# 1 m copper link for 10 Gb/s ports

**What and why**
- A passive twinax cable with an SFP+ plug at each end.
- Data-centre technicians use it to link a server to a switch in the same rack, where optics cost too much.

**Targets**
- 300,000 cables a year, at a factory cost of US$7 or less each.
- Length 0.95 to 1.1 m over the noses; mass 80 g or less.
- Cable bends to a 25 mm radius.
- Swapped live from the aisle by one straight pull, without tools and with neighbouring ports full. Unlatching takes 10 N or less.
- The grip lies 35 mm or more from the port; nothing but cable reaches beyond 60 mm.
- The pull aid stands 25 N. A latched plug stands 90 N on the cable without damage.
- Indoor use, 0 to 70 °C.

**Must fit (SFF-8432, SFF-8071, SFF-8431), mm**
- Body 13.55 ±0.25 by 8.55 ±0.15; stop to nose 47.5 ±0.2.
- Underside open over the last 10.4, at least 11.9 wide.
- Card 1.0 ±0.1 thick, tongue 9.2 wide, underside 2.25 ±0.1 above the body's underside, edge 3.2 inside the nose; ten pads a face at 0.8 pitch.
- Latch post 2.65 wide, 2.6 long, 0.40 to 0.75 proud, holding face 2.5 from the stop. On release it ends 0.3 or more inside the body. The cage's spring tab bears on it close to the body.
- Cage opening 14.0 by 8.95. Sprung ground contacts within 10 of the stop, 14.3 to 14.55 across when free, pressing with 4 to 9 N a side.
- Part outside the cage 14.0 wide at most.
- The host reads identity data from each plug.

**Who makes it**
- We are a cable-assembly firm with wire preparation, moulding, board assembly and test. Regular suppliers machine, cast, sinter, stamp, turn, extrude, wind, plate and paint.

## Design

## What the port leaves free

The standards fix the body, the card tongue and the latch post. I choose how the housing closes, how a pull lifts the post, and how the cable is held. Three loads size the parts: 90 N on the cable with the plug latched, 25 N on the pull aid, and the springs that keep the latch shut.

In what follows, x runs forward from the stop and z up from the body's underside.

## A cable that can turn in 25 mm

Two shielded pairs of 30 AWG give a 4.5 mm cable. At five diameters it bends to 22.5 mm. A 24 AWG cable of about 6 mm would lose less signal but need 30 mm, and a 1 m link should not need it.

## Closing a housing with no room for screws

The card is 11.4 mm wide in a 13.55 mm body, which leaves 1.1 mm a side. An M1.6 screw does not fit there, so I put the screws in the head. Two equal halves parted right to the nose would then be free to gape more than 50 mm from their screws.

So the lower shell carries the whole nose, with a hood over the connector's opening. The cover has a toe 1 mm thick that hooks under this hood. Two thread-forming M1.6 x 5 screws beside the cable close the other end. A lip on the cover laps the seam and keeps the card on its ledges.

Both are zinc, hot-chamber die cast and nickel plated. Zinc fills floors and roofs of 0.6 to 0.9 mm, conducts, and should fit the 80 g limit, so lighter aluminium is not needed. At 600,000 plugs a year and US$7 a cable, machining is out and the dies should have no slides. The hood lies directly over the bottom opening, so both draw straight up and down with 1° of draft on most walls. Only the pivot hole is drilled.

## Lifting the post with a straight pull

A wire bail puts the fingers at the port, between full neighbours, and misses the 35 mm reach. A strap reaches past them.

The strap could drag a wedge under the post. Lifting 1.0 mm in 1.5 mm needs a 34° slope. With friction of 0.3 on both faces the pull is tan(34° + 17°) + 0.3, about 1.5 times the lifted load, against 0.67 without friction. Dirt or wear would make it stick.

I use two levers on one 1.5 mm pin at x = -4.6, z = -0.4:

- A **yoke** straddles the head. The strap runs under a crossbar between its ears and ends in a bead, which draws the bar back.
- A **rocker** below carries the post. The yoke's toes lift its wing.

The strap moves 1.6 mm and tilts the yoke 8.9°. The first 0.9° closes a 0.05 mm gap at the toes, and the rocker then turns 8°. The post's holding edge is 7.15 mm ahead of the pin, so it rises 7.15 × sin 8° = 1.0 mm and ends 0.35 mm inside the body. There the rocker meets the shell directly above the post, and further pull draws the plug out.

Two springs of 0.35 mm wire press with about 5.3 N each at rest and 6.3 N when open. They act 2.8 mm from the pin and the strap about 10.3 mm, so release takes 2 × 6.3 × 2.8 / 10.3 = 3.4 N plus friction.

The pivot lies below the line on which the cage's tab pulls, so a tug on the cable turns the post outward and holds it shut.

## Sizing the latch

At 90 N the post's root, 4.5 mm², shears at 20 MPa. The pin, in double shear, sees 90 / (2 × 1.77) = 25 MPa.

At 25 N on the strap each toe carries 25 × 10.3 / 3.15 / 2 = 41 N. The toe is 1.35 mm deep in 0.5 mm strip and loaded 0.8 mm from its root: 41 × 0.8 / 0.152 = 216 MPa. Quarter-hard 304 yields at about 515 MPa. The rocker's wing bends at about 115 MPa and its nibs at 41 × 0.45 / 0.149 = 124 MPa. Cast zinc yields at about 220 MPa, but at less when hot, so the margin at 70 °C must be worked out.

The yoke comes off a progressive die, with bends of one thickness. The rocker is die cast, since its post, wing and spring spigots come in one shot. The crossbar is a sawn brass tube clamped by a rivet. The strap is moulded PA6, 8 x 1.0 mm, so 25 N stretches it at 3 MPa.

The bead pushes above the strap's middle, so the pull also bends the strap. At 0.6 mm thick that would be 25 × 1.2 / 0.48 = 63 MPa, and PA6 that has taken up moisture from the air yields at about 45 MPa. At 1.0 mm the bead pushes 1.4 mm above the middle and bends the strap at 25 × 1.4 / 1.33 = 26 MPa, which makes 29 MPa with the stretch. The crossbar stands high enough to clear this strap by 0.2 mm when the yoke is tilted, and the strap rises far enough behind it to stay clear even when pushed in.

## Grounding to the cage

Cast zinc cannot make spring fingers. A collar of 0.15 mm stainless 301 wraps the body just ahead of the stop. It has six fingers on top, four on each side and four underneath, clear of the latch. They stand 14.5 mm across the sides, and their tips can sink into a groove. The collar is welded to itself over a hollow, which keeps the heat off the zinc.

## Holding cable and pairs

The braid is spread over a stainless ferrule, and a copper ring is crimped on it. The ring bears on a wall in the head: 90 N over 5.8 mm² is 16 MPa. A conductive O-ring, squeezed by a quarter, joins braid and castings all round.

Inside, two polyamide formers hold the pairs 4.8 mm apart, and resin locks their soldered ends to the card. A small memory on the card, not drawn here, answers the host. The slotted TPE boot is moulded on the jacket before stripping, so no bare braid enters the mould.

Bought: cable, screws, rivets, O-rings, resin and the card's components.

## Order of assembly

1. Mould the boots, strip the cable, fit ferrules, crimp rings and gaskets.
2. Mould the formers, solder the programmed cards and pot the joints.
3. Lay this into the shell, hook and close the cover, and drive the screws.
4. Insert springs and rocker from below.
5. Rivet the crossbar into the yoke, add the strap, slide the toes under the rocker's nibs, push the pin through and spin its tail.
6. Wrap and weld the collar, apply the label, and test in a gauge cage.

## Check against the brief

- **Volume and cost:** not costed; to be worked out against US$7 before release. Castings without slides, stamped yoke and collar, and sawn tube serve it.
- **Length:** met, about 1.03 m over the noses, within 0.95 to 1.1.
- **Mass:** about 70 g estimated; to be weighed.
- **Bend:** 22.5 mm by the five-diameter rule; signal loss at 10 Gb/s to be tested.
- **Unlatching:** about 4 N estimated, by one straight pull without tools; to be tested. Lifting the strap without pulling does not open the latch.
- **Reach:** met. The grip ridges lie 43 to 47 mm out, past 35, and the strap ends at 50 mm, or 51.6 mm when pulled, short of 60.
- **25 N on the strap:** to be tested, also at 70 °C, where PA6 is weaker. The yoke's toes see 216 MPa, well below yield, and the strap 29 MPa against about 45 when cool. If PA6 yields below 29 MPa at 70 °C, the strap must be thicker.
- **90 N on the cable:** to be tested. The crimp's grip and the 0.7 mm of zinc ahead of the pin's bore are the doubts; the stress in that zinc must be worked out first.
- **0 to 70 °C:** to be tested.
- **Body and nose:** 13.55 by 8.55 mm at the parting line, label included. Draft and the label's recess bring the width to about 13.3 mm near top and bottom, which is the lower limit, so the recess or the draft must shrink; to be gauged. The cage's opening leaves 0.45 by 0.4 mm of room. Stop to nose is met: 47.5 mm at the foot of the stop and 47.4 mm at the parting line, because of draft, against 47.3 at least; casting tolerance to be gauged.
- **Underside opening:** met, 10.4 mm long and 12.0 mm wide at the underside, against 11.9.
- **Card:** thickness (1.0 mm), tongue (9.2 mm) and edge (3.2 mm inside the nose) met. Its underside is at 2.25 mm but can lift 0.1 mm to the lip, which uses the whole tolerance, so the lip must sit closer; to be gauged. Pads, not drawn yet, and their order of contact for live swapping, to be checked on the finished board.
- **Post:** 2.65 by 2.6 mm, met, and 0.65 mm proud, only 0.1 mm under the upper limit. It ends 0.35 mm inside on release, only 0.05 mm more than asked; to be gauged, and the roof of the rocker's pocket raised if it falls short. Its face is 2.55 mm from the foot of the stop and 2.44 mm from the parting line, against 2.5 asked; to be gauged. An error of 0.01 mm in the height of either pivot bore moves the post 0.03 mm, so both drill jigs must be set by gauging the post.
- **Ground contacts:** 1.4 mm from the stop, within 10, met; 14.5 mm across, only 0.05 mm under the upper limit, so to be gauged. About 5 N a side is a guess: the side fingers give 3.5 N if clamped at their slits' ends and 9 N if clamped at their bends. All four sides are to be worked out and tested.
- **Head width:** 13.9 mm when centred. The yoke's 0.1 mm side float can bring this to 14.0 mm, with nothing left for tolerance, so the pin's heads must be thinner; to be tested in neighbouring ports.
- **Identity data:** to be tested.

design.py (build123d, millimetres) builds the pieces and their assembly, and ends with product, the parts list, where each made piece names the folder of its shop programs. Its other words: bodies: what moves as one, the first standing still; joins: how the copies of a body hold; joints: a tree, each at 0 in the pose drawn; flexible: thin and springy; stops: copies that meet at the end of a range; followers: pushed along until they touch; springs: their two ends; order: each copy with the way it comes from, and how far; show: about six seconds of the product at work; set: formed after fitting; along: threaded on before the wire is fixed; in_place: wound, tied or threaded where it sits; limbs: a latch, tab or flap that bends as part of its piece; yearly: how many are made in a year; spec: the ratings, loads, sizes and flows of such a product; turn: leaves its place by turning; tools: tool points with their payload.

FILE: design.py
"""Passive SFP+ twinax cable, 1 m. A plug's x runs from its stop face to its nose, its z from the body's underside.

A pull on the tab draws its bead against the crossbar and tilts the yoke back about the pivot pin. The yoke's toes lift the rocker
against two springs, and the latch post sinks into the shell. The rocker then meets its stop, and the tab draws the plug out.
"""
from math import cos, degrees, pi, radians, sin, sqrt, tan

from build123d import *


# Body, to SFF-8432
WIDE, HIGH, NOSE, NOSE_W, NOSE_TAPER = 13.55, 8.55, 47.5, 13.1, 2
OPEN_FROM, OPEN_W, RAMP_L = 37.1, 12, 1.2  # bottom opening for the host's connector and the ramp behind it
SPLIT, SEAM, SEAM_GAP = 4.3, 37.4, 0.1
TAPER_FROM, TIP_TOP, TIP_BOTTOM, CHEEK_BOTTOM, LIP_BOTTOM = 42, 7.1, 1, 0.3, 5.2
DRAFT, EDGE, WALL, HOOD, PLAY = 1, 0.45, 0.9, 1, 0.1
COLLAR_END, COLLAR_SINK = 8.8, 0.2
GROOVE_END, GROOVE_DEEP = 1.7, 0.5  # the tips of the collar's fingers sink freely into this groove
LABEL_FROM, LABEL_L, LABEL_H, LABEL_T, LABEL_R = 9.6, 26, 6, 0.1, (0.5, 2)
LABEL_X, LABEL_Z = 22.9, 3.8
ROOM_FROM, ROOM_TO, ROOM_W, LIP_T = 6.3, OPEN_FROM - 1, 11.8, 0.8
DUCT_W, DUCT_H = 4, 1.4
TOE_FROM, TOE_END, TOE_W, TOE_Z = SEAM - 0.6, SEAM + 1, 9.8, HIGH - 2 * HOOD  # the cover's hook

# Head
HEAD_L, HEAD_W, FLANK_W, HEAD_DROP, DECK, STOP_T = 8.8, 13.9, 12.2, 1.8, 7.8, 0.6
HEAD_FRONT = (SPLIT + HEAD_DROP) * tan(radians(DRAFT))  # the stop face leans back to x = 0
RIB_L, RIB_W, RIB_TOP = 1.3, 12, 9.2
SCREW_X, SCREW_Y, SCREW_SEAT, SCREW_D, SCREW_L, SCREW_HEAD = -5, 4.15, 6.3, 1.6, 5, 2.4  # beside the crimp ring
PILOT_D, PILOT_FLOOR = 1.45, SCREW_SEAT - SCREW_L - 0.5  # cored holes in which the screws form their threads

# Latch. The pivot lies below the line on which the cage pulls at the post, so a pull on the cable holds the latch shut.
PIVOT_X, PIVOT_Z, PIVOT_D, PIVOT_BORE, PIVOT_HEAD, PIVOT_HEAD_T = -4.6, -0.4, 1.5, 1.55, 2.2, 0.25
SAG = (PIVOT_BORE - PIVOT_D) / 2  # the springs press the rocker down on the pin, and the pin down in the shell
SHELL_BORE_Z, ROCKER_BORE_Z = PIVOT_Z + SAG, PIVOT_Z - SAG
POST_X, POST_L, POST_W, POST_H = 2.55, 2.6, 2.65, 0.65  # latch post of SFF-8432
ROCKER_T, TONGUE_W, TONGUE_END, TONGUE_TIP, HUB_R, HUB_W = 1.5, 3.4, 5.25, 0.7, 1.3, 5.4
WING_REAR, WING_FRONT, WING_TOP, WING_BOTTOM, NIB_L = -2.8, -0.85, 0.5, -1.5, 1.1
TAIL_END, TAIL_PAD, TAIL_T = -8.6, 0.7, 1.1  # the tail rests against the shell and sets the height of the post
WING_X, WING_ROOF, LAND_W, SWING = (WING_REAR + WING_FRONT) / 2, 1.15, 5.4, 8
TONGUE_ROOF = PIVOT_Z + (POST_X - PIVOT_X) * sin(radians(SWING)) + (ROCKER_T - PIVOT_Z) * cos(radians(SWING))  # the rocker's stop
SPRING_Y, SPRING_D, SPRING_WIRE, SPRING_L, SPRING_FREE = 4.25, 2, 0.35, 6.5, 8.5
WELL_X, WELL_D = WING_X - PLAY / 2, SPRING_D + 0.5  # the springs lean back as the rocker turns
YOKE_T, YOKE_Z, YOKE_REAR, BRIDGE_REAR, BRIDGE_FRONT, BRIDGE_R = 0.5, 8, -8.6, -2.9, -RIB_L, 0.6
YOKE_W, EYE_D = FLANK_W + 2 * (PLAY + YOKE_T), PIVOT_D + PLAY
SKIRT, LEG_REAR, LEG_FRONT, LEG_TOP, INSTEP, HEEL_R = 4, -6.5, -3.2, 6.8, 3.5, 1.8
FOOT_END, FOOT_GAP = -1.2, 0.05  # the yoke's toes stand just clear of the rocker's nibs
EAR_REAR, EAR_FRONT, EAR_Y, EAR_TOP, EAR_R = -6.8, -3.8, 4.2, 11.05, 1.4
RAIL_IN, RAIL_OUT = EAR_Y + 2 * YOKE_T + 0.05, YOKE_W / 2 - 2 * YOKE_T - 0.05
SLOPE_L, SLOPE_DROP = HEAD_L + BRIDGE_REAR, 0.9  # the deck falls away under the yoke's rails and the roots of its ears
BAR_X, BAR_Z, BAR_D, RIVET_D = -5.3, 10.15, 1.8, 1
GRIP, BAR_L, BAR_BORE = 2 * (EAR_Y + YOKE_T), 2 * EAR_Y, RIVET_D + PLAY
TAB_END, TAB_W, TAB_T, TAB_Z, TAB_R = -50, 8, 1, 9, 1.2  # the bead's pull also bends the tab, which sets its thickness
RISE_FROM, RISE_TO, BEAD_R, BEAD_Z, GRIP_PITCH = -7.5, -9.3, 0.7, 9.7, 2  # the rise stays clear of the tilted crossbar
KEY_Y, KEY_W, KEY_H = 1.75, 0.8, 0.5  # two keys under the bead guide the tab in the deck and carry no pull
TILT = SWING + degrees(FOOT_GAP / (FOOT_END - YOKE_T / 2 - PIVOT_X))


def bead_x(tilt):
    """Where the tab's bead lies against the crossbar when the yoke is tilted back."""
    bar = Vector(BAR_X - PIVOT_X, BAR_Z - PIVOT_Z).rotate(Axis.Z, tilt) + (PIVOT_X, PIVOT_Z)
    return bar.X + sqrt((BAR_D / 2 + BEAD_R) ** 2 - (bar.Y - BEAD_Z) ** 2)


BEAD_X, STROKE = bead_x(0), bead_x(0) - bead_x(TILT)
TAB_LINE = [(x, z + TAB_T / 2) for x, z in ((TAB_END, TAB_Z), (RISE_TO, TAB_Z), (RISE_FROM, DECK), (BEAD_X, DECK))]

# EMI collar: its fingers press on each wall of the cage with 4 to 9 N (SFF-8432)
COLLAR_T, COLLAR_R, BAND_FROM, SLIT = 0.15, 0.6, 5.8, 0.3
LAP, LAP_ROOF = 1.6, 0.65  # welded lap underneath, over a hollow that keeps the weld off the zinc
CREST_X, CREST_H, TIP_X, TIP_H, FINGER_R = 1.4, 0.55, 0.35, 0.25, 1
TOP_FINGERS, SIDE_FINGERS = (6, 2.05, 4.8, 4.1), (4, 1.8, 4.4, 5.5)  # count, pitch, root, end of the slits
UNDER_FINGERS, UNDER_Y = (2, 1.7, *SIDE_FINGERS[2:]), 4.4
PEG_X, PEG_Y, PEG_L, PEG_W, CORNER_HOLE = 7, 3.55, 1.6, 0.7, 0.7
BAND_TO, BAND_W, BAND_H = COLLAR_END - PLAY, WIDE - 2 * COLLAR_SINK, HIGH - 2 * COLLAR_SINK
BAND_TOP, BAND_SIDE, BAND_FLAP = BAND_W / 2 - COLLAR_R, BAND_H - 2 * COLLAR_R, (BAND_W + LAP) / 2 - COLLAR_R

# Paddle card, to SFF-8071 and SFF-8432
CARD_REAR, CARD_STEP, CARD_EDGE, CARD_W, CARD_TONGUE, CARD_T, CARD_Z = 14.3, 38, 44.3, 11.4, 9.2, 1, 2.25
CARD_TOP = CARD_Z + CARD_T
NOTCH_X, NOTCH_R, LEDGE_L, LEDGE_Y, TRACK_GAP = 34, 1.05, 2.2, 4.7, 0.4

# Cable and its ends
CABLE_D, SQUEEZED_D, CORE_D, FERRULE_BORE = 4.5, 4.2, 3.3, 3.5  # the castings bite the jacket's end
FERRULE_D, FERRULE_L, BRAID_D, CRIMP_D, CRIMP_FROM, CRIMP_L = 3.9, 3.4, 4.2, 5, -6.2, 2.5  # the braid is crimped between ferrule and ring
FERRULE_END, SEAT_D = CRIMP_FROM + FERRULE_L, CRIMP_D + PLAY
GASKET_X, GASKET_BORE, GASKET_CORD = (CRIMP_FROM + CRIMP_L + FERRULE_END) / 2, 4, 0.6
PAIR_W, PAIR_H, PAIR_Y, PAIR_END, WIRE_D, WIRE_PITCH, DRAIN_OFF = 1.7, 0.9, 2.4, 28.7, 0.255, 0.8, 1.2  # 30 AWG
PAIR_Z, SOLDER_X, SOLDER_L = 3.85, 30.5, 2
FORMER_X, FORMER_L, FORMER_W, FORMER_LAND = (12.6, 22.8), 3.4, 8.4, 0.8  # the pairs run straight for a land beyond each former
FORMER_H, POTTING_FROM, POTTING_TO = 2 * (SPLIT - CARD_TOP), FORMER_X[1] + FORMER_L / 2, 32.4
BOOT_END, BOOT_KNEE, BOOT_STEP, BOOT_W, BOOT_H, BOOT_TIP = -42, -20, -11, 13.2, 9, 7.4
NECK_W, NECK_H, NECK_R, FLANGE_FROM, FLANGE_TO, FLANGE_W = 8, 5.7, 2.4, -8, -6.9, 10
SLOT_FROM, SLOT_PITCH, SLOT_W, SLOT_ROWS, SLOT_WEB = -23, 1.9, 1, 10, 2.4
CONDUCTORS = [Pos(0, y + off) for y in (PAIR_Y, -PAIR_Y) for off in (WIRE_PITCH / 2, -WIRE_PITCH / 2)]
DRAINS = [Pos(0, y) for y in (PAIR_Y, -PAIR_Y)]

# The two plugs, and the loop of cable between them
PLUGS = [Location((0, 0, HEAD_DROP), (0, 0, -90)), Location((165, 48, HEAD_DROP), (0, 0, -83))]
LOW, OVER = CABLE_D / 2, 1.5 * CABLE_D + 0.2
LOOP = [(0, 87, 6.6), (4, 115, OVER), (16, 144, OVER), (40, 169, OVER), (65, 179, OVER), (90, 177, OVER), (113, 164, OVER),
        (131, 144, OVER), (144, 115, OVER), (150, 89, OVER), (152, 63, 6.5), (150, 37, 5), (142, 12, 3.3), (124, -10, 2.4),
        (99, -21, LOW), (72, -18, LOW), (48, -2, LOW), (30, 23, LOW), (16, 52, LOW), (7, 81, LOW), (7, 112, LOW), (17, 141, LOW),
        (40, 165, LOW), (68, 175, LOW), (95, 174, LOW), (118, 161, LOW), (134, 145, 2.3), (149, 120, 3.2)]

ON_Z = (Align.CENTER, Align.CENTER, Align.MIN)
CUT = Mode.SUBTRACT


def block(x0, x1, wide, z0, z1, y=0, edge=0, corners=0, draft=DRAFT):
    """A drafted block that narrows from z0 to z1. edge rounds its long edges there, corners all but those at z0. With y, a pair of them."""
    long, high = x1 - x0, abs(z1 - z0)
    lean = high * tan(radians(draft))
    with BuildPart() as part:
        with Locations(*[Location(((x0 + x1) / 2, v, (z0 + z1) / 2), (90 if z1 > z0 else -90, 0, 0)) for v in {y, -y}]):
            Wedge(long, high, wide, lean, lean, long - lean, wide - lean)
        if edge:
            fillet(part.edges().filter_by(Axis.X).filter_by_position(Axis.Z, z1 - 0.01, z1 + 0.01), edge)
        if corners:
            fillet(part.edges().filter_by(lambda e: abs(e.center().Z - z0) > 0.01), corners)
    return part.part


def pins(x, y, d, z0, z1):
    """A pair of drafted round pins that narrow from z0 to z1."""
    high = abs(z1 - z0)
    with BuildPart() as part:
        with Locations(*[Location((x, v, z0), (0 if z1 > z0 else 180, 0, 0)) for v in (y, -y)]):
            Cone(d / 2, d / 2 - high * tan(radians(DRAFT)), high, align=ON_Z)
    return part.part


def rod(x0, x1, d):
    """A cylinder on the cable's axis."""
    return Solid.make_cylinder(d / 2, x1 - x0, Plane.YZ.offset(x0).shift_origin((x0, 0, SPLIT)))


def half_body(face, head_face, end):
    """The outside of one casting, from the split to its face: head, stop flange, groove, collar seat, land and the body, sunk on the label's side."""
    inward = 1 if face < SPLIT else -1
    with BuildPart() as part:
        add(block(-HEAD_L, 0, FLANK_W, SPLIT, head_face, edge=YOKE_T))
        add(block(-STOP_T, HEAD_FRONT, HEAD_W, SPLIT, head_face, edge=YOKE_T))
        add(block(-STOP_T / 2, BAND_FROM, BAND_W - 2 * GROOVE_DEEP, SPLIT, face + inward * (COLLAR_SINK + GROOVE_DEEP), edge=COLLAR_R))
        add(block(GROOVE_END, LABEL_FROM - PLAY, BAND_W, SPLIT, face + inward * COLLAR_SINK, edge=COLLAR_R))
        add(block(COLLAR_END, LABEL_FROM, WIDE, SPLIT, face, edge=EDGE))
        add(Pos(0, LABEL_T / 2) * block(COLLAR_END + 0.3, end, WIDE - LABEL_T, SPLIT, face, edge=EDGE))
    return part.part


def cable_seat(way):
    """The room in the head, up (1) or down (-1) from the split, for boot, jacket, crimp ring, gasket and pairs"""
    top = SPLIT + way * (NECK_H + PLAY) / 2
    with BuildPart() as part:
        add(block(-HEAD_L - 0.5, FLANGE_TO - 0.3, NECK_W + PLAY, SPLIT, top, edge=NECK_R))
        add(block(FLANGE_FROM - PLAY / 2, FLANGE_TO + PLAY / 2, FLANGE_W + PLAY, SPLIT, top, edge=NECK_R))
        add(rod(FLANGE_FROM, CRIMP_FROM, SQUEEZED_D))  # a pull on the cable draws the ring against this wall
        add(rod(CRIMP_FROM, FERRULE_END + PLAY, SEAT_D))
        add(block(CRIMP_FROM + CRIMP_L, ROOM_FROM + 1, DUCT_W, SPLIT, SPLIT + way * DUCT_H / 2, edge=EDGE))
    return part.part


def tray_room():
    """The inside of the shell, less the ledges and posts that locate the card by its bare edges"""
    with BuildPart() as part:
        add(block(ROOM_FROM, SEAM, ROOM_W, SPLIT, WALL, edge=EDGE))
        add(block(ROOM_TO, NOSE, WIDE, 0, CARD_Z - TRACK_GAP), mode=CUT)
        add(block(0, LABEL_FROM, 3 * LAP, 0, LAP_ROOF + 0.7), mode=CUT)
        for x0, x1 in ((CARD_REAR, CARD_REAR + LEDGE_L), (NOTCH_X - LEDGE_L, NOSE)):
            add(block(x0, x1, WIDE - 2 * LEDGE_Y, 0, CARD_Z, y=WIDE / 2), mode=CUT)
        add(pins(NOTCH_X, CARD_W / 2, 2 * (NOTCH_R - PLAY), CARD_Z, CARD_TOP - PLAY), mode=CUT)
        add(cable_seat(-1))
        add(pins(WELL_X, SPRING_Y, WELL_D, SPLIT, WING_TOP))
        add(pins(SCREW_X, SCREW_Y, PILOT_D + PLAY / 2, SPLIT, PILOT_FLOOR))
    return part.part


def nose_room():
    """The room under the hood for the host's connector."""
    with BuildPart() as part:
        add(block(OPEN_FROM, NOSE + 1, OPEN_W, 0, HIGH, draft=DRAFT / 2))
        with BuildSketch(Plane.XZ):
            Polygon((SEAM - 1, 0), (NOSE + 1, 0), (NOSE + 1, LIP_BOTTOM), (NOSE - HOOD, LIP_BOTTOM), (NOSE - HOOD - 0.2, TIP_TOP - 0.7),
                    (TAPER_FROM, HIGH - HOOD), (SEAM - 1, HIGH - HOOD), align=None)
        extrude(amount=WIDE, both=True, mode=Mode.INTERSECT)
    return part.part


def rocker_room():
    """The pocket of the rocker: tail, hub, wing and tongue"""
    with BuildPart() as part:
        add(block(-HEAD_L - 0.5, PIVOT_X, TONGUE_W + 0.4, -HEAD_DROP, 0, corners=0.15))
        add(block(PIVOT_X - HUB_R - 0.25, WING_X, HUB_W + 0.3, -HEAD_DROP, WING_ROOF, corners=0.3))
        add(block(WING_REAR - 0.3, -STOP_T, HEAD_W + 1, -HEAD_DROP, WING_ROOF, corners=0.3))
        add(block(WING_X - 0.3, TONGUE_END + 0.35, TONGUE_W + 0.4, -HEAD_DROP, TONGUE_ROOF, corners=0.2))
    return part.part


def make_shell(drilled=True):
    """The lower casting, with the nose, which tapers on all four sides."""
    with BuildPart() as nose:
        with BuildSketch(Plane.XY.offset(SPLIT)):
            Polygon((SEAM, 0), (NOSE, 0), (NOSE, NOSE_W / 2), (NOSE - NOSE_TAPER, WIDE / 2), (SEAM, WIDE / 2), align=None)
            mirror(about=Plane.XZ)
        extrude(amount=SPLIT, both=True, taper=DRAFT)
        with BuildSketch(Plane.XZ):
            Polygon((SEAM, CHEEK_BOTTOM), (TAPER_FROM, CHEEK_BOTTOM), (NOSE, TIP_BOTTOM), (NOSE, TIP_TOP), (TAPER_FROM, HIGH), (SEAM, HIGH), align=None)
        extrude(amount=WIDE, both=True, mode=Mode.INTERSECT)
        fillet(nose.edges().filter_by_position(Axis.Z, TIP_TOP, HIGH + 1).filter_by(lambda e: e.center().X > SEAM + 1 and abs(e.center().Y) > 1), EDGE)
    with BuildPart() as part:
        add(half_body(0, -HEAD_DROP, SEAM + 0.15))
        add(nose.part)
        add(block(GROOVE_END + 0.2, TONGUE_END, LAND_W, 2 * COLLAR_SINK, 0))  # the cage's tab rests here
        add(block(BAND_FROM - 0.5, COLLAR_END + PLAY, 2 * LAP, 0, LAP_ROOF), mode=CUT)
        with BuildSketch(Plane.XZ):  # the floor rides up over the cage's lip
            Polygon((OPEN_FROM - RAMP_L, 0), (TAPER_FROM, 0), (TAPER_FROM, CHEEK_BOTTOM), (OPEN_FROM, CHEEK_BOTTOM), align=None)
        extrude(amount=WIDE, both=True, mode=CUT)
        add([tray_room(), nose_room(), rocker_room()], mode=CUT)
        if drilled:
            with Locations(Location((PIVOT_X, 0, SHELL_BORE_Z), (90, 0, 0))):
                Cylinder(PIVOT_BORE / 2, HEAD_W, mode=CUT)
    return part.part


def cover_room():
    """The inside of the cover"""
    with BuildPart() as part:
        add(block(ROOM_FROM, ROOM_TO, ROOM_W - 2 * (PLAY + LIP_T), CARD_TOP, HIGH - WALL, edge=EDGE))
        add(cable_seat(1))
        add(pins(WELL_X, SPRING_Y, WELL_D, SPLIT, WING_TOP + SPRING_L))
        add(pins(SCREW_X, SCREW_Y, SCREW_D + 0.25, SPLIT, SCREW_SEAT))
    return part.part


def make_cover():
    """The upper casting, with the stop rib, the deck on which the tab slides and the pegs of the collar."""
    end = SEAM - SEAM_GAP
    with BuildPart() as part:
        add(half_body(HIGH, DECK, end))
        # a lip laps the seam and keeps the card on its ledges, clear of its tracks
        add(block(ROOM_FROM + PLAY, end, ROOM_W - 2 * PLAY, SPLIT, CARD_TOP + PLAY))
        add(block(ROOM_TO - 1, NOSE, CARD_TONGUE, CARD_TOP, CARD_TOP + TRACK_GAP), mode=CUT)
        add(cover_room(), mode=CUT)
        add(block(-RIB_L, 0, RIB_W, DECK - 0.5, RIB_TOP, edge=0.3))
        with BuildSketch(Plane.XY.offset(HIGH - COLLAR_SINK)):
            with Locations((PEG_X, PEG_Y), (PEG_X, -PEG_Y)):
                SlotOverall(PEG_L, PEG_W)
        extrude(amount=COLLAR_SINK)
        # toe, snug under the hood; ways of the tab's keys; seats of the screws; slopes for the yoke's rails as it tilts
        add(block(TOE_FROM, TOE_END, TOE_W, TOE_Z, HIGH - HOOD))
        add(block(BEAD_X - BEAD_R - STROKE - 3 * PLAY, BRIDGE_REAR + PLAY, KEY_W + 3 * PLAY, DECK, DECK - KEY_H - PLAY, y=KEY_Y), mode=CUT)
        add(pins(SCREW_X, SCREW_Y, SCREW_HEAD + 0.25, DECK, SCREW_SEAT), mode=CUT)
        with BuildSketch(Plane.YZ.offset(-HEAD_L)):
            Polygon((TAB_W / 2, DECK), (RAIL_IN - 0.3, DECK - SLOPE_DROP), (HEAD_W / 2, DECK - SLOPE_DROP), (HEAD_W / 2, DECK), align=None)
            mirror(about=Plane.YZ)
        extrude(amount=SLOPE_L, dir=(SLOPE_L, 0, SLOPE_DROP), mode=CUT)
    return part.part

def make_rocker(drilled=True):
    """Turns on the pivot pin and carries the latch post. The springs stand on its wing, whose nibs lie over the yoke's toes"""
    with BuildPart() as part:
        for z in (WING_TOP, WING_BOTTOM):
            add(block(WING_REAR, WING_FRONT, FLANK_W - 2 * PLAY, PIVOT_Z, z))
            add(block(PIVOT_X, WING_X, HUB_W, PIVOT_Z, z))
        add(block(WING_FRONT - NIB_L, WING_FRONT, YOKE_W, PIVOT_Z, WING_TOP))
        with BuildSketch(Plane.XZ):
            Polygon((TAIL_END, 0), (TAIL_END, -TAIL_T), (PIVOT_X, WING_BOTTOM), (WING_X, WING_BOTTOM), (WING_FRONT, WING_FRONT), (0, 0),
                    (TONGUE_END, 0), (TONGUE_END, TONGUE_TIP), (POST_X, ROCKER_T), (-STOP_T, ROCKER_T), (WING_X, WING_TOP), (PIVOT_X, PIVOT_Z + PLAY),
                    (TAIL_END + TAIL_PAD, 0), align=None)
        extrude(amount=TONGUE_W / 2, both=True)
        with Locations(*[(WING_X, y, WING_TOP) for y in (SPRING_Y, -SPRING_Y)]):
            Cone(SPRING_D / 2 - SPRING_WIRE - PLAY / 2, 0.35, 1, align=ON_Z)
        with Locations(Location((PIVOT_X, 0, PIVOT_Z), (90, 0, 90))):
            Cylinder(HUB_R, HUB_W)
        if drilled:
            with Locations(Location((PIVOT_X, 0, ROCKER_BORE_Z), (90, 0, 90))):
                Cylinder(PIVOT_BORE / 2, HUB_W, mode=CUT)
        with BuildSketch():
            Polygon((POST_X, -POST_W / 2), (POST_X + POST_L, -0.4), (POST_X + POST_L, 0.4), (POST_X, POST_W / 2), align=None)
        extrude(amount=-POST_H)
        with BuildSketch(Plane.XZ):
            Polygon((POST_X + 1.1, -POST_H), (POST_X + POST_L, -POST_H), (POST_X + POST_L, 0), align=None)
        extrude(amount=POST_W, both=True, mode=CUT)
    return part.part

def strip(points, t, r):
    """The section of a bent strip of thickness t and inside radius r, about its middle line."""
    with BuildSketch() as sketch:
        with BuildLine():
            FilletPolyline(*points, radius=r + t / 2)
        trace(line_width=t)
    return sketch.sketch


def leg_outline():
    """A side of the yoke as x, z and corner radius: from its rear down round the eye and the toe, and up to the bridge."""
    r, toe_top = YOKE_T / 2, PIVOT_Z - FOOT_GAP
    return [(YOKE_REAR, SKIRT, r), (LEG_REAR, SKIRT, 4 * r), (LEG_REAR, -HEAD_DROP, HEEL_R), (FOOT_END, -HEAD_DROP, r), (FOOT_END, toe_top, r),
            (WING_FRONT - NIB_L - 3 * PLAY, toe_top, 2 * r), (LEG_FRONT, INSTEP, 4 * r), (LEG_FRONT, LEG_TOP, r), (BRIDGE_FRONT, LEG_TOP, r)]


def make_yoke():
    """A saddle over the head that tilts on the pivot pin; its bridge rests against the stop rib."""
    t = YOKE_T
    leg_y, top = YOKE_W / 2 - t / 2, YOKE_Z + t / 2
    with BuildPart() as leg:
        with BuildSketch(Plane.YZ.offset(YOKE_REAR)):
            add(strip([(RAIL_IN, top), (leg_y, top), (leg_y, -HEAD_DROP)], t, t))
        extrude(amount=-YOKE_REAR)
        with BuildSketch(Plane.XZ) as side:
            Polygon((YOKE_REAR, EAR_TOP), *[corner[:2] for corner in leg_outline()], (BRIDGE_FRONT, EAR_TOP), align=None)
            for x, z, radius in leg_outline():
                fillet(side.vertices().sort_by_distance((x, z))[0], radius)
            with Locations((PIVOT_X, PIVOT_Z)):
                Circle(EYE_D / 2, mode=CUT)
        extrude(amount=-HEAD_W, mode=Mode.INTERSECT)
    with BuildPart() as ear:
        with BuildSketch(Plane.YZ.offset(EAR_REAR)):
            add(strip([(RAIL_OUT, top), (EAR_Y + t / 2, top), (EAR_Y + t / 2, EAR_TOP)], t, t))
        extrude(amount=EAR_FRONT - EAR_REAR)
        fillet(ear.edges().filter_by(Axis.Y).group_by(Axis.Z)[-1], EAR_R)
        with Locations(Location((BAR_X, EAR_Y, BAR_Z), (90, 0, 0))):
            Cylinder(RIVET_D / 2, 1, mode=CUT)
    with BuildPart() as part:
        with BuildSketch(Plane.XY.offset(YOKE_Z)) as plan:
            Polygon((YOKE_REAR, RAIL_IN), (BRIDGE_REAR, RAIL_IN), (BRIDGE_REAR, 0), (BRIDGE_FRONT, 0), (BRIDGE_FRONT, RAIL_OUT), (YOKE_REAR, RAIL_OUT), align=None)
            fillet(plan.vertices().sort_by_distance((BRIDGE_REAR, RAIL_IN))[0], BRIDGE_R)
        extrude(amount=t, dir=(0, 0, 1))
        add([leg.part, ear.part])
        mirror(about=Plane.XZ)
    return part.part


def make_crossbar():
    """A sleeve that the rivet clamps between the yoke's ears."""
    with BuildPart() as part:
        Cylinder(BAR_D / 2, BAR_L)
        Hole(BAR_BORE / 2)
    return part.part


def make_pull_tab():
    """A strap that runs under the crossbar and ends in a bead, which is caught between crossbar and bridge."""
    with BuildPart() as part:
        with BuildSketch(Plane.XZ) as side:
            add(strip(TAB_LINE, TAB_T, 1))
            with Locations((BEAD_X, BEAD_Z)):
                Circle(BEAD_R)
                Rectangle(2 * BEAD_R, BEAD_Z - DECK, align=(Align.CENTER, Align.MAX))
            fillet(side.vertices().sort_by_distance((BEAD_X - BEAD_R, DECK + TAB_T))[0], 0.4)
        extrude(amount=TAB_W / 2, both=True)
        fillet(part.edges().filter_by(Axis.Z).group_by(Axis.X)[0], TAB_R)
        add(block(BEAD_X - BEAD_R, BEAD_X + BEAD_R, KEY_W, DECK, DECK - KEY_H, y=KEY_Y))
        with BuildSketch(Plane.XY.offset(TAB_Z + TAB_T)):
            with Locations((TAB_END + 2.5 * GRIP_PITCH, 0)), GridLocations(GRIP_PITCH, 0, 3, 1):
                SlotOverall(TAB_W - 1, 0.7, rotation=90)
        extrude(amount=0.15, taper=30)
    return part.part


def fingers(count, pitch, root, slit_end):
    """A row of fingers that spring up from the XY plane."""
    with BuildPart() as part:
        with BuildSketch(Plane.XZ):
            add(strip([(BAND_TO, 0), (root, 0), (CREST_X, CREST_H), (TIP_X, TIP_H)], COLLAR_T, FINGER_R))
        extrude(amount=(count * pitch - SLIT) / 2, both=True)
        with BuildSketch():
            with GridLocations(0, pitch, 1, count - 1):
                SlotOverall(2 * slit_end, SLIT)
        extrude(amount=1, both=True, mode=CUT)
    return part.part


def make_collar(folded=True):
    """Its two flaps hang straight down until they are folded under the shell, lapped and welded."""
    corner, fold = COLLAR_R + COLLAR_T / 2, 180 if folded else 90
    with BuildLine() as band:
        top = PolarLine((0, HIGH - COLLAR_SINK + COLLAR_T / 2), BAND_TOP, 0)
        side = PolarLine(JernArc(top @ 1, top % 1, corner, -90) @ 1, BAND_SIDE, -90)
        turn = JernArc(side @ 1, side % 1, corner, -90) if folded else PolarLine(side @ 1, corner * pi / 2, -90)
        flap = PolarLine(turn @ 1, BAND_FLAP, -fold)
    with BuildPart() as part:
        with BuildSketch(Plane.YZ.offset(BAND_FROM)):
            trace(band.edges(), line_width=COLLAR_T)
        extrude(amount=BAND_TO - BAND_FROM)
        for at, angle, row in ((side @ 0.5, 90, SIDE_FINGERS), (flap @ ((BAND_TOP - UNDER_Y) / BAND_FLAP), fold, UNDER_FINGERS)):
            add(Location((0, at.X, at.Y), (-angle, 0, 0)) * fingers(*row))
        mirror(about=Plane.XZ)
        add(Pos(0, 0, (top @ 0).Y) * fingers(*TOP_FINGERS))
        if folded:
            add(block(BAND_FROM, BAND_TO, LAP, COLLAR_SINK, COLLAR_SINK + COLLAR_T, draft=0))
        with BuildSketch(Plane.XY.offset(HIGH)):
            with GridLocations(0, 2 * PEG_Y, 1, 2), Locations((PEG_X, 0)):
                SlotOverall(PEG_L + 2 * PLAY, PEG_W + 2 * PLAY)
            with GridLocations(0, 2 * BAND_TOP + 1, 1, 2), Locations(((BAND_FROM + BAND_TO) / 2, 0)):
                Rectangle(CORNER_HOLE, 1)
        extrude(amount=-COLLAR_SINK - COLLAR_R, mode=CUT)
    return part.part


def make_card():
    """The bare paddle card"""
    with BuildPart() as part:
        with BuildSketch() as plan:
            Polygon((CARD_REAR, 0), (CARD_EDGE, 0), (CARD_EDGE, CARD_TONGUE / 2), (CARD_STEP, CARD_TONGUE / 2), (CARD_STEP, CARD_W / 2), (CARD_REAR, CARD_W / 2), align=None)
            fillet(plan.vertices().filter_by(lambda v: v.Y > 1), 0.5)
            with Locations((NOTCH_X, CARD_W / 2)):
                Circle(NOTCH_R, mode=CUT)
            mirror(about=Plane.XZ)
        extrude(amount=CARD_T, dir=(0, 0, 1))
    return part.part


def make_boot():
    """Moulded on the jacket; its flange lies in a groove of the head."""
    with BuildPart() as part:
        for x, w, h in ((BOOT_STEP, BOOT_W, BOOT_H), (BOOT_KNEE, BOOT_W, BOOT_H), (BOOT_END, BOOT_TIP + 0.2, BOOT_TIP)):
            with BuildSketch(Plane.YZ.offset(x)), Locations((0, SPLIT)):
                RectangleRounded(w, h, BOOT_TIP / 2 - 0.1)
        loft(ruled=True)
        # slots, in turn from above and below and from both sides
        for row in range(SLOT_ROWS):
            with Locations(Location((SLOT_FROM - row * SLOT_PITCH, 0, SPLIT), (90 * (row % 2), 0, 0))):
                with Locations((0, 0, (BOOT_W + SLOT_WEB) / 2), (0, 0, -(BOOT_W + SLOT_WEB) / 2)):
                    Box(SLOT_W, BOOT_W, BOOT_W, mode=CUT)
        with BuildSketch(Plane.YZ.offset(BOOT_STEP)), Locations((0, SPLIT)):
            RectangleRounded(FLANK_W - 2 * PLAY, 2 * (DECK - SPLIT), BOOT_TIP / 2 - 0.6)
        extrude(amount=-BOOT_STEP - HEAD_L)
        for x0, x1, w in ((-HEAD_L, FLANGE_FROM, NECK_W), (FLANGE_FROM, FLANGE_TO, FLANGE_W)):
            with BuildSketch(Plane.YZ.offset(x0)), Locations((0, SPLIT)):
                RectangleRounded(w, NECK_H, NECK_R)
            extrude(amount=x1 - x0)
        add(rod(BOOT_END, BOOT_KNEE, NECK_H))
        add(rod(BOOT_END, 0, CABLE_D), mode=CUT)
    return part.part


def make_former():
    """Keeps the two pairs parallel"""
    with BuildPart() as part:
        add(block(-FORMER_L / 2, FORMER_L / 2, FORMER_W, 0, FORMER_H / 2, edge=0.4))
        mirror(about=Plane.XY)
        with BuildSketch(Plane.YZ), GridLocations(2 * PAIR_Y, 0, 2, 1):
            SlotOverall(PAIR_W, PAIR_H)
        extrude(amount=FORMER_L, both=True, mode=CUT)
    return part.part


def make_crimp_ring(outside=CRIMP_D, bore=BRAID_D, long=CRIMP_L):
    """As crimped on the braid"""
    with BuildPart() as part:
        Cylinder(outside / 2, long, align=ON_Z)
        Hole(bore / 2)
    return part.part


def make_ferrule():
    """Lies under the braid, takes the crimp and keeps it off the pairs"""
    with BuildPart() as part:
        Cylinder(FERRULE_D / 2, FERRULE_L, align=ON_Z)
        Hole(FERRULE_BORE / 2)
    return part.part


def make_gasket():
    """Conductive rubber, squeezed by a quarter between braid and castings, which it joins all round"""
    with BuildPart() as part:
        Torus((GASKET_BORE + GASKET_CORD) / 2, GASKET_CORD / 2)
    return part.part


def make_label():
    """Covers the seam on one side."""
    with BuildPart() as part:
        with BuildSketch() as plan:
            RectangleRounded(LABEL_L, LABEL_H, LABEL_R[0])
            with Locations((0, -LABEL_H / 2)):
                RectangleRounded(LABEL_L, 2 * LABEL_H, LABEL_R[1], mode=Mode.INTERSECT)
        extrude(amount=LABEL_T)
    return part.part


def make_spring():
    with BuildPart() as part:
        Cylinder(SPRING_D / 2, SPRING_L, align=ON_Z)
        Hole(SPRING_D / 2 - SPRING_WIRE)
    return part.part


def make_screw():
    with BuildPart() as part:
        Cylinder(SCREW_HEAD / 2, 0.6, align=ON_Z)
        fillet(part.edges().sort_by(Axis.Z)[-1], 0.3)
        with Locations((0, 0, 0.6)):
            Box(1.4, 0.35, 1, mode=CUT)
            Box(0.35, 1.4, 1, mode=CUT)
        with Locations((0, 0, -SCREW_L)):
            Cylinder(SCREW_D / 2, SCREW_L, align=ON_Z)
    return part.part


def make_pivot_pin(tail=0):
    """Headed, and slips through all its bores. Its other end is spun over to a gauge, so that the yoke stays free; with tail, that end is still straight."""
    with BuildPart() as part:
        Cylinder(PIVOT_D / 2, YOKE_W + tail, align=ON_Z)
        with Locations((0, 0, -PIVOT_HEAD_T), *([] if tail else [(0, 0, YOKE_W)])):
            Cylinder(PIVOT_HEAD / 2, PIVOT_HEAD_T, align=ON_Z)
    return part.part


def make_rivet():
    """Semi-tubular; drawn solid"""
    with BuildPart() as part:
        with BuildSketch(Plane.XZ):
            with BuildLine():
                Polyline((0.9, 0), (RIVET_D / 2, 0), (RIVET_D / 2, -GRIP), (0.9, -GRIP))
                TangentArc((0, -GRIP - 0.6), (0.9, -GRIP), tangent=(1, 0))
                Line((0, -GRIP - 0.6), (0, 0.6))
                TangentArc((0, 0.6), (0.9, 0), tangent=(1, 0))
            make_face()
        revolve()
    return part.part


def spot(plug, x, y, z):
    """Where a point of a plug lies in the product."""
    return tuple((plug * Pos(x, y, z)).position)


def way(plug, x, y, z):
    """Where a direction of a plug points in the product."""
    return tuple(Vector(spot(plug, x, y, z)) - plug.position)


def make_cable():
    """Each plug's transmitting pair (+y) arrives as the other's receiving pair (-y)."""
    first, second = PLUGS
    mouths = [spot(plug, BOOT_END - 2, 0, SPLIT) for plug in PLUGS]
    with BuildPart() as part:
        with BuildLine():
            Spline(mouths[0], *LOOP, mouths[1], tangents=[way(first, -1, 0, 0), way(second, 1, 0, 0)], tangent_scalars=[1, 1])
        with BuildSketch(Plane(mouths[0], z_dir=way(first, -1, 0, 0))):
            Circle(CABLE_D / 2)
        sweep()
        add([plug * rod(BOOT_END - 2, FLANGE_TO, CABLE_D) for plug in PLUGS])
        add([plug * rod(FLANGE_TO, CRIMP_FROM, SQUEEZED_D) for plug in PLUGS])
    return part.part


def make_braid():
    """The braid where the jacket is stripped, spread over the ferrule"""
    with BuildPart() as part:
        add(rod(CRIMP_FROM, FERRULE_END, BRAID_D))
        add(rod(CRIMP_FROM, FERRULE_END, FERRULE_D), mode=CUT)
    return part.part


def make_pairs():
    """The two foil-wrapped pairs: out of their common foil, apart, through the formers and down to the card"""
    close, apart, dip = (PAIR_W + PLAY / 2) / 2, FORMER_X[0] - FORMER_L / 2 - 2 * FORMER_LAND, POTTING_FROM + 1.5 * FORMER_LAND
    runs = [[(FERRULE_END, close, SPLIT), (ROOM_FROM, close, SPLIT), (apart, PAIR_Y, SPLIT), (FORMER_X[1], PAIR_Y, SPLIT)],
            [(FORMER_X[1], PAIR_Y, SPLIT), (dip, PAIR_Y, SPLIT), (dip + 1.5, PAIR_Y, PAIR_Z), (PAIR_END, PAIR_Y, PAIR_Z)]]
    with BuildPart() as part:
        for run in runs:
            with BuildLine():
                FilletPolyline(*run, radius=2.5)
            with BuildSketch(Plane.YZ.shift_origin((0, *run[0][1:])).offset(run[0][0])):
                SlotOverall(PAIR_W, PAIR_H)
            sweep()
        mirror(about=Plane.XZ)
        add(rod(CRIMP_FROM, FERRULE_END, CORE_D))
    return part.part


def make_wire(*way_out):
    """A bare wire: out of its pair, then down into the solder on its pad"""
    y, on_pad = way_out[-1][1], CARD_TOP + WIRE_D / 2 - 0.02
    with BuildPart() as part:
        with BuildLine():
            FilletPolyline(*way_out, (SOLDER_X - SOLDER_L / 2, y, on_pad), (SOLDER_X + SOLDER_L / 2 - 0.2, y, on_pad), radius=0.3)
        with BuildSketch(Plane(way_out[0], z_dir=Vector(way_out[1]) - way_out[0])):
            Circle(WIRE_D / 2)
        sweep()
    return part.part


def make_conductor():
    return make_wire((PAIR_END, 0, PAIR_Z), (PAIR_END + 0.2, 0, PAIR_Z))


def make_drain_wire():
    """Turns aside on the foil, so that it crosses no bare conductor."""
    on_foil = PAIR_Z + (PAIR_H + WIRE_D) / 2 - 0.02
    return make_wire((PAIR_END - 1, 0, on_foil), (PAIR_END - 0.5, DRAIN_OFF, on_foil))


def make_potting():
    """Resin that locks the ends of the pairs and the solder joints to the card"""
    with BuildPart() as part:
        add(block(POTTING_FROM, POTTING_TO, FORMER_W + 0.4, CARD_TOP, CARD_TOP + FORMER_H, edge=0.8, draft=0))
        add([make_pairs(), *[at * make_conductor() for at in CONDUCTORS], *[at * make_drain_wire() for at in DRAINS]], mode=CUT)
    return part.part


if __name__ == "__main__":
    shell, cover, rocker, yoke, crossbar, tab = make_shell(), make_cover(), make_rocker(), make_yoke(), make_crossbar(), make_pull_tab()
    collar, card, boot, former, ring, label = make_collar(), make_card(), make_boot(), make_former(), make_crimp_ring(), make_label()
    spring, screw, pin, rivet = make_spring(), make_screw(), make_pivot_pin(), make_rivet()
    braid, pairs, conductor, drain = make_braid(), make_pairs(), make_conductor(), make_drain_wire()
    ferrule, gasket, potting = make_ferrule(), make_gasket(), make_potting()
    assembly = Compound(children=[
        *[p * shell for p in PLUGS],  # Shell
        *[p * cover for p in PLUGS],  # Cover
        *[p * rocker for p in PLUGS],  # Latch rocker
        *[p * yoke for p in PLUGS],  # Latch yoke
        *[p * Location((BAR_X, 0, BAR_Z), (90, 0, 0)) * crossbar for p in PLUGS],  # Crossbar
        *[p * Location((BAR_X, -GRIP / 2, BAR_Z), (90, 0, 0)) * rivet for p in PLUGS],  # Rivet
        *[p * tab for p in PLUGS],  # Pull tab
        *[p * collar for p in PLUGS],  # EMI collar
        *[p * Pos(0, 0, CARD_Z) * card for p in PLUGS],  # Paddle board
        *[p * boot for p in PLUGS],  # Boot
        *[p * Pos(x, 0, SPLIT) * former for p in PLUGS for x in FORMER_X],  # Pair former
        *[p * Location((CRIMP_FROM, 0, SPLIT), (0, 90, 0)) * ring for p in PLUGS],  # Crimp ring
        *[p * Location((CRIMP_FROM, 0, SPLIT), (0, 90, 0)) * ferrule for p in PLUGS],  # Ferrule
        *[p * Location((GASKET_X, 0, SPLIT), (0, 90, 0)) * gasket for p in PLUGS],  # Shield gasket
        *[p * potting for p in PLUGS],  # Potting
        *[p * Location((LABEL_X, LABEL_T - WIDE / 2, LABEL_Z), (90, 0, 0)) * label for p in PLUGS],  # Label
        *[p * Pos(WING_X, y, WING_TOP) * spring for p in PLUGS for y in (SPRING_Y, -SPRING_Y)],  # Return spring
        *[p * Pos(SCREW_X, y, SCREW_SEAT) * screw for p in PLUGS for y in (SCREW_Y, -SCREW_Y)],  # Screw
        *[p * Location((PIVOT_X, -YOKE_W / 2, PIVOT_Z), (-90, 0, 0)) * pin for p in PLUGS],  # Pivot pin
        Location() * make_cable(),  # Cable-1
        *[p * braid for p in PLUGS],  # Braid
        *[p * pairs for p in PLUGS],  # Shielded pairs
        *[p * at * conductor for p in PLUGS for at in CONDUCTORS],  # Conductor
        *[p * at * drain for p in PLUGS for at in DRAINS],  # Drain wire
    ])

TWINAX = "twinax cable, 2 pairs 30 AWG, 100 ohm, 4.5 mm, 1 m"  # its pairs and braid are drawn only where it is stripped

UP, DOWN = [0, 0, 1], [0, 0, -1]
product = {
    "name": "Passive SFP+ twinax cable, 10 Gb/s, 1 m",
    "yearly": 300000,
    "pieces": {
        "Shell": {"folder": "shell", "material": "zinc", "finish": "nickel"},
        "Cover": {"folder": "cover", "material": "zinc", "finish": "nickel"},
        "Latch rocker": {"folder": "rocker", "material": "zinc", "finish": "nickel"},
        "Latch yoke": {"folder": "yoke", "material": "stainless steel 304", "finish": "stainless steel"},  # quarter-hard strip
        "Crossbar": {"folder": "crossbar", "material": "brass C260", "finish": "nickel"},
        "Pull tab": {"folder": "pull_tab", "material": "PA6", "finish": "#f0cf96 plastic", "flexible": True},
        "EMI collar": {"folder": "collar", "material": "stainless spring steel 301", "finish": "stainless steel", "flexible": True, "set": True},
        "Paddle board": {"folder": "card", "material": "FR4", "finish": "green plastic"},
        "Boot": {"folder": "boot", "material": "TPE", "finish": "black rubber"},
        "Pair former": {"folder": "former", "material": "PA6", "finish": "#d8c25a plastic"},  # polyamide hot melt
        "Crimp ring": {"folder": "crimp_ring", "material": "copper", "finish": "tin", "set": True},
        "Ferrule": {"folder": "ferrule", "material": "stainless steel 304", "finish": "stainless steel"},
        "Pivot pin": {"folder": "pivot_pin", "material": "stainless steel 304", "finish": "stainless steel", "set": True},
        "Label": {"folder": "label", "material": "PET", "finish": "white plastic"},
        "Return spring": {"folder": "spring", "material": "stainless steel 304", "finish": "stainless steel"},
        "Rivet": {"bought": f"RIVET {RIVET_D}x{GRIP:g}"},
        "Screw": {"bought": f"thread-forming pan screw M{SCREW_D} x {SCREW_L}, head {SCREW_HEAD}, for die castings", "material": "zinc steel", "finish": "zinc steel",
                  "threads": [{"male": True, "d": SCREW_D, "pitch": -0.35, "from": [0, 0, 0], "to": [0, 0, -SCREW_L]}]},
        "Shield gasket": {"bought": f"O-ring {GASKET_BORE} x {GASKET_CORD}, conductive nickel-graphite silicone", "material": "silicone", "finish": "grey rubber"},
        "Potting": {"bought": "UV-curing acrylic potting resin", "material": "resin", "finish": "clear"},
        "Cable": {"bought": TWINAX, "material": "PVC", "finish": "black rubber", "grams": 22},
        "Braid": {"bought": TWINAX, "material": "copper", "finish": "tin"},
        "Shielded pairs": {"bought": TWINAX, "material": "HDPE", "finish": "#5aa0d8 plastic"},
        "Conductor": {"bought": TWINAX, "material": "copper", "finish": "silver"},
        "Drain wire": {"bought": TWINAX, "material": "copper", "finish": "tin"},
    },
    "bodies": {"frame": ["Shell-1"]},
    "joins": [], "joints": [], "stops": [], "followers": [], "springs": [], "limbs": [], "show": [],

    "order": [{"put": ["Cable-1"]},
              {"put": ["Boot-1", "Boot-2"], "from": UP, "travel": 10},  # moulded in place on the whole jacket, which is stripped afterwards
              *[{"put": [f"{name}-{n}"], "along": f"Shielded pairs-{n}"} for name in ("Ferrule", "Crimp ring", "Shield gasket") for n in (1, 2)]],
    "spec": {
        "mates": [["Shell-1", "SFP module"], ["Shell-2", "SFP module"]],
        "swap": {"pull": way(PLUGS[0], -1, 0, 0), "grip": "Pull tab-1", "release": "pull 1", "tools": False},
        "volts": 3.3, "watts": 0.03, "grams": 70,
        "work": [{"drive": "pull 1", "by": "finger", "out": "latch 1", "travel": SWING}],
        "loads": [{"on": "Latch rocker-1", "newtons": 90, "way": way(PLUGS[0], 1, 0, 0), "at": spot(PLUGS[0], POST_X, 0, -POST_H / 2)},  # retention of SFF-8432
                  {"joint": "pull 1", "newtons": 25}],  # release and extraction, twice the 12.5 of SFF-8432
    },
}
for n, p in enumerate(PLUGS, 1):
    shell, cover, rocker, yoke, bar, rivet, tab, collar, card, boot, ring, ferrule, potting, label, pin, braid, pairs = (f"{name}-{n}" for name in (
        "Shell", "Cover", "Latch rocker", "Latch yoke", "Crossbar", "Rivet", "Pull tab", "EMI collar", "Paddle board", "Boot", "Crimp ring", "Ferrule",
        "Potting", "Label", "Pivot pin", "Braid", "Shielded pairs"))
    formers, springs, screws, drains, conductors = ([f"{name}-{count * n - k}" for k in reversed(range(count))] for name, count in (
        ("Pair former", 2), ("Return spring", 2), ("Screw", 2), ("Drain wire", 2), ("Conductor", 4)))
    back, right, pivot, pushed = way(p, -1, 0, 0), way(p, 0, -1, 0), spot(p, PIVOT_X, 0, PIVOT_Z), BEAD_X + BEAD_R - BRIDGE_REAR
    product["bodies"] |= {f"tab {n}": [tab], f"yoke {n}": [yoke, bar, rivet], f"rocker {n}": [rocker]}
    product["joins"] += [[boot, "Cable-1", "overmould"], *[[former, pairs, "overmould"] for former in formers],
                         [ring, braid, "crimp"], [braid, ferrule, "crimp"],
                         *[[wire, card, "solder"] for wire in conductors + drains],
                         [potting, card, "glue"], [label, shell, "glue"], [label, cover, "glue"],
                         [collar, cover, "crimp"], [collar, shell, "crimp"]]  # the collar is drawn tight and welded to itself
    product["joints"] += [
        {"name": f"pull {n}", "type": "slide", "on": "frame", "moves": f"tab {n}", "at": spot(p, BEAD_X, 0, DECK), "axis": back, "range": [pushed, STROKE]},
        {"name": f"lift {n}", "type": "hinge", "on": "frame", "moves": f"yoke {n}", "at": pivot, "axis": right, "range": [0, TILT]},
        {"name": f"latch {n}", "type": "hinge", "on": "frame", "moves": f"rocker {n}", "at": pivot, "axis": right, "range": [0, SWING]}]
    product["stops"] += [{"joint": f"pull {n}", "at": pushed, "between": [tab, yoke]}, {"joint": f"lift {n}", "at": 0, "between": [yoke, cover]},
                         {"joint": f"pull {n}", "at": STROKE, "between": [tab, bar]},
                         *[{"joint": f"latch {n}", "at": at, "between": [rocker, shell]} for at in (0, SWING)]]
    product["limbs"].append({"name": f"strap end {n}", "of": tab, "box": [[TAB_END - 1, -TAB_W, TAB_Z - 0.5], [BOOT_STEP, TAB_W, TAB_Z + 2]],
                             "at": spot(p, BOOT_STEP, 0, TAB_Z + TAB_T / 2), "axis": way(p, 0, 1, 0), "range": [0, 40]})  # it bends along its length
    product["followers"] += [{"joint": f"lift {n}", "between": [bar, tab], "toward": -1}, {"joint": f"latch {n}", "between": [rocker, yoke], "toward": -1}]
    product["springs"] += [{"copy": s, "from": [f"rocker {n}", spot(p, WING_X, y, WING_TOP)], "to": ["frame", spot(p, WING_X, y, WING_TOP + SPRING_L)]}
                           for s, y in zip(springs, (SPRING_Y, -SPRING_Y))]
    product["order"][0]["put"] += [braid, pairs, *conductors, *drains]
    product["order"] += [
        {"put": formers, "from": UP, "travel": 10},  # moulded in place
        {"put": [card], "from": DOWN, "travel": 10},
        {"put": [potting], "in_place": "poured"},
        {"put": [shell], "path": [(0, 0, -3.3), way(p, 9, 0, 0), (0, 0, -10)]},
        {"put": [cover], "turn": {"at": spot(p, SEAM, 0, HIGH - HOOD), "axis": way(p, 0, 1, 0), "angle": 5}, "path": [way(p, -1.2, 0, 0.1), (0, 0, 12)]},
        {"put": screws, "from": UP, "travel": 10},
        {"put": springs, "from": DOWN, "travel": 10},
        {"put": [rocker], "from": DOWN, "travel": 10},
        {"group": f"yoke {n}", "steps": [{"put": [yoke]}, {"put": [bar], "from": UP, "travel": 5}, {"put": [rivet], "from": right, "travel": 12},
                                         {"put": [tab], "path": [(0, 0, -6)]}]},
        {"put": [f"@yoke {n}"], "path": [way(p, -1, 0, 0), (0, 0, 14)]},  # down behind its place, then its toes slide under the nibs
        {"put": [pin], "from": right, "travel": 16},
        {"put": [collar], "from": UP, "travel": 18},
        {"put": [label], "from": right, "travel": 5}]
    product["show"] += [{"move": {f"strap end {n}": 20}, "seconds": 0.8}, {"move": {f"pull {n}": STROKE}, "seconds": 0.8},
                        {"move": {f"pull {n}": 0}, "seconds": 0.6}, {"move": {f"strap end {n}": 0}, "seconds": 0.8}]
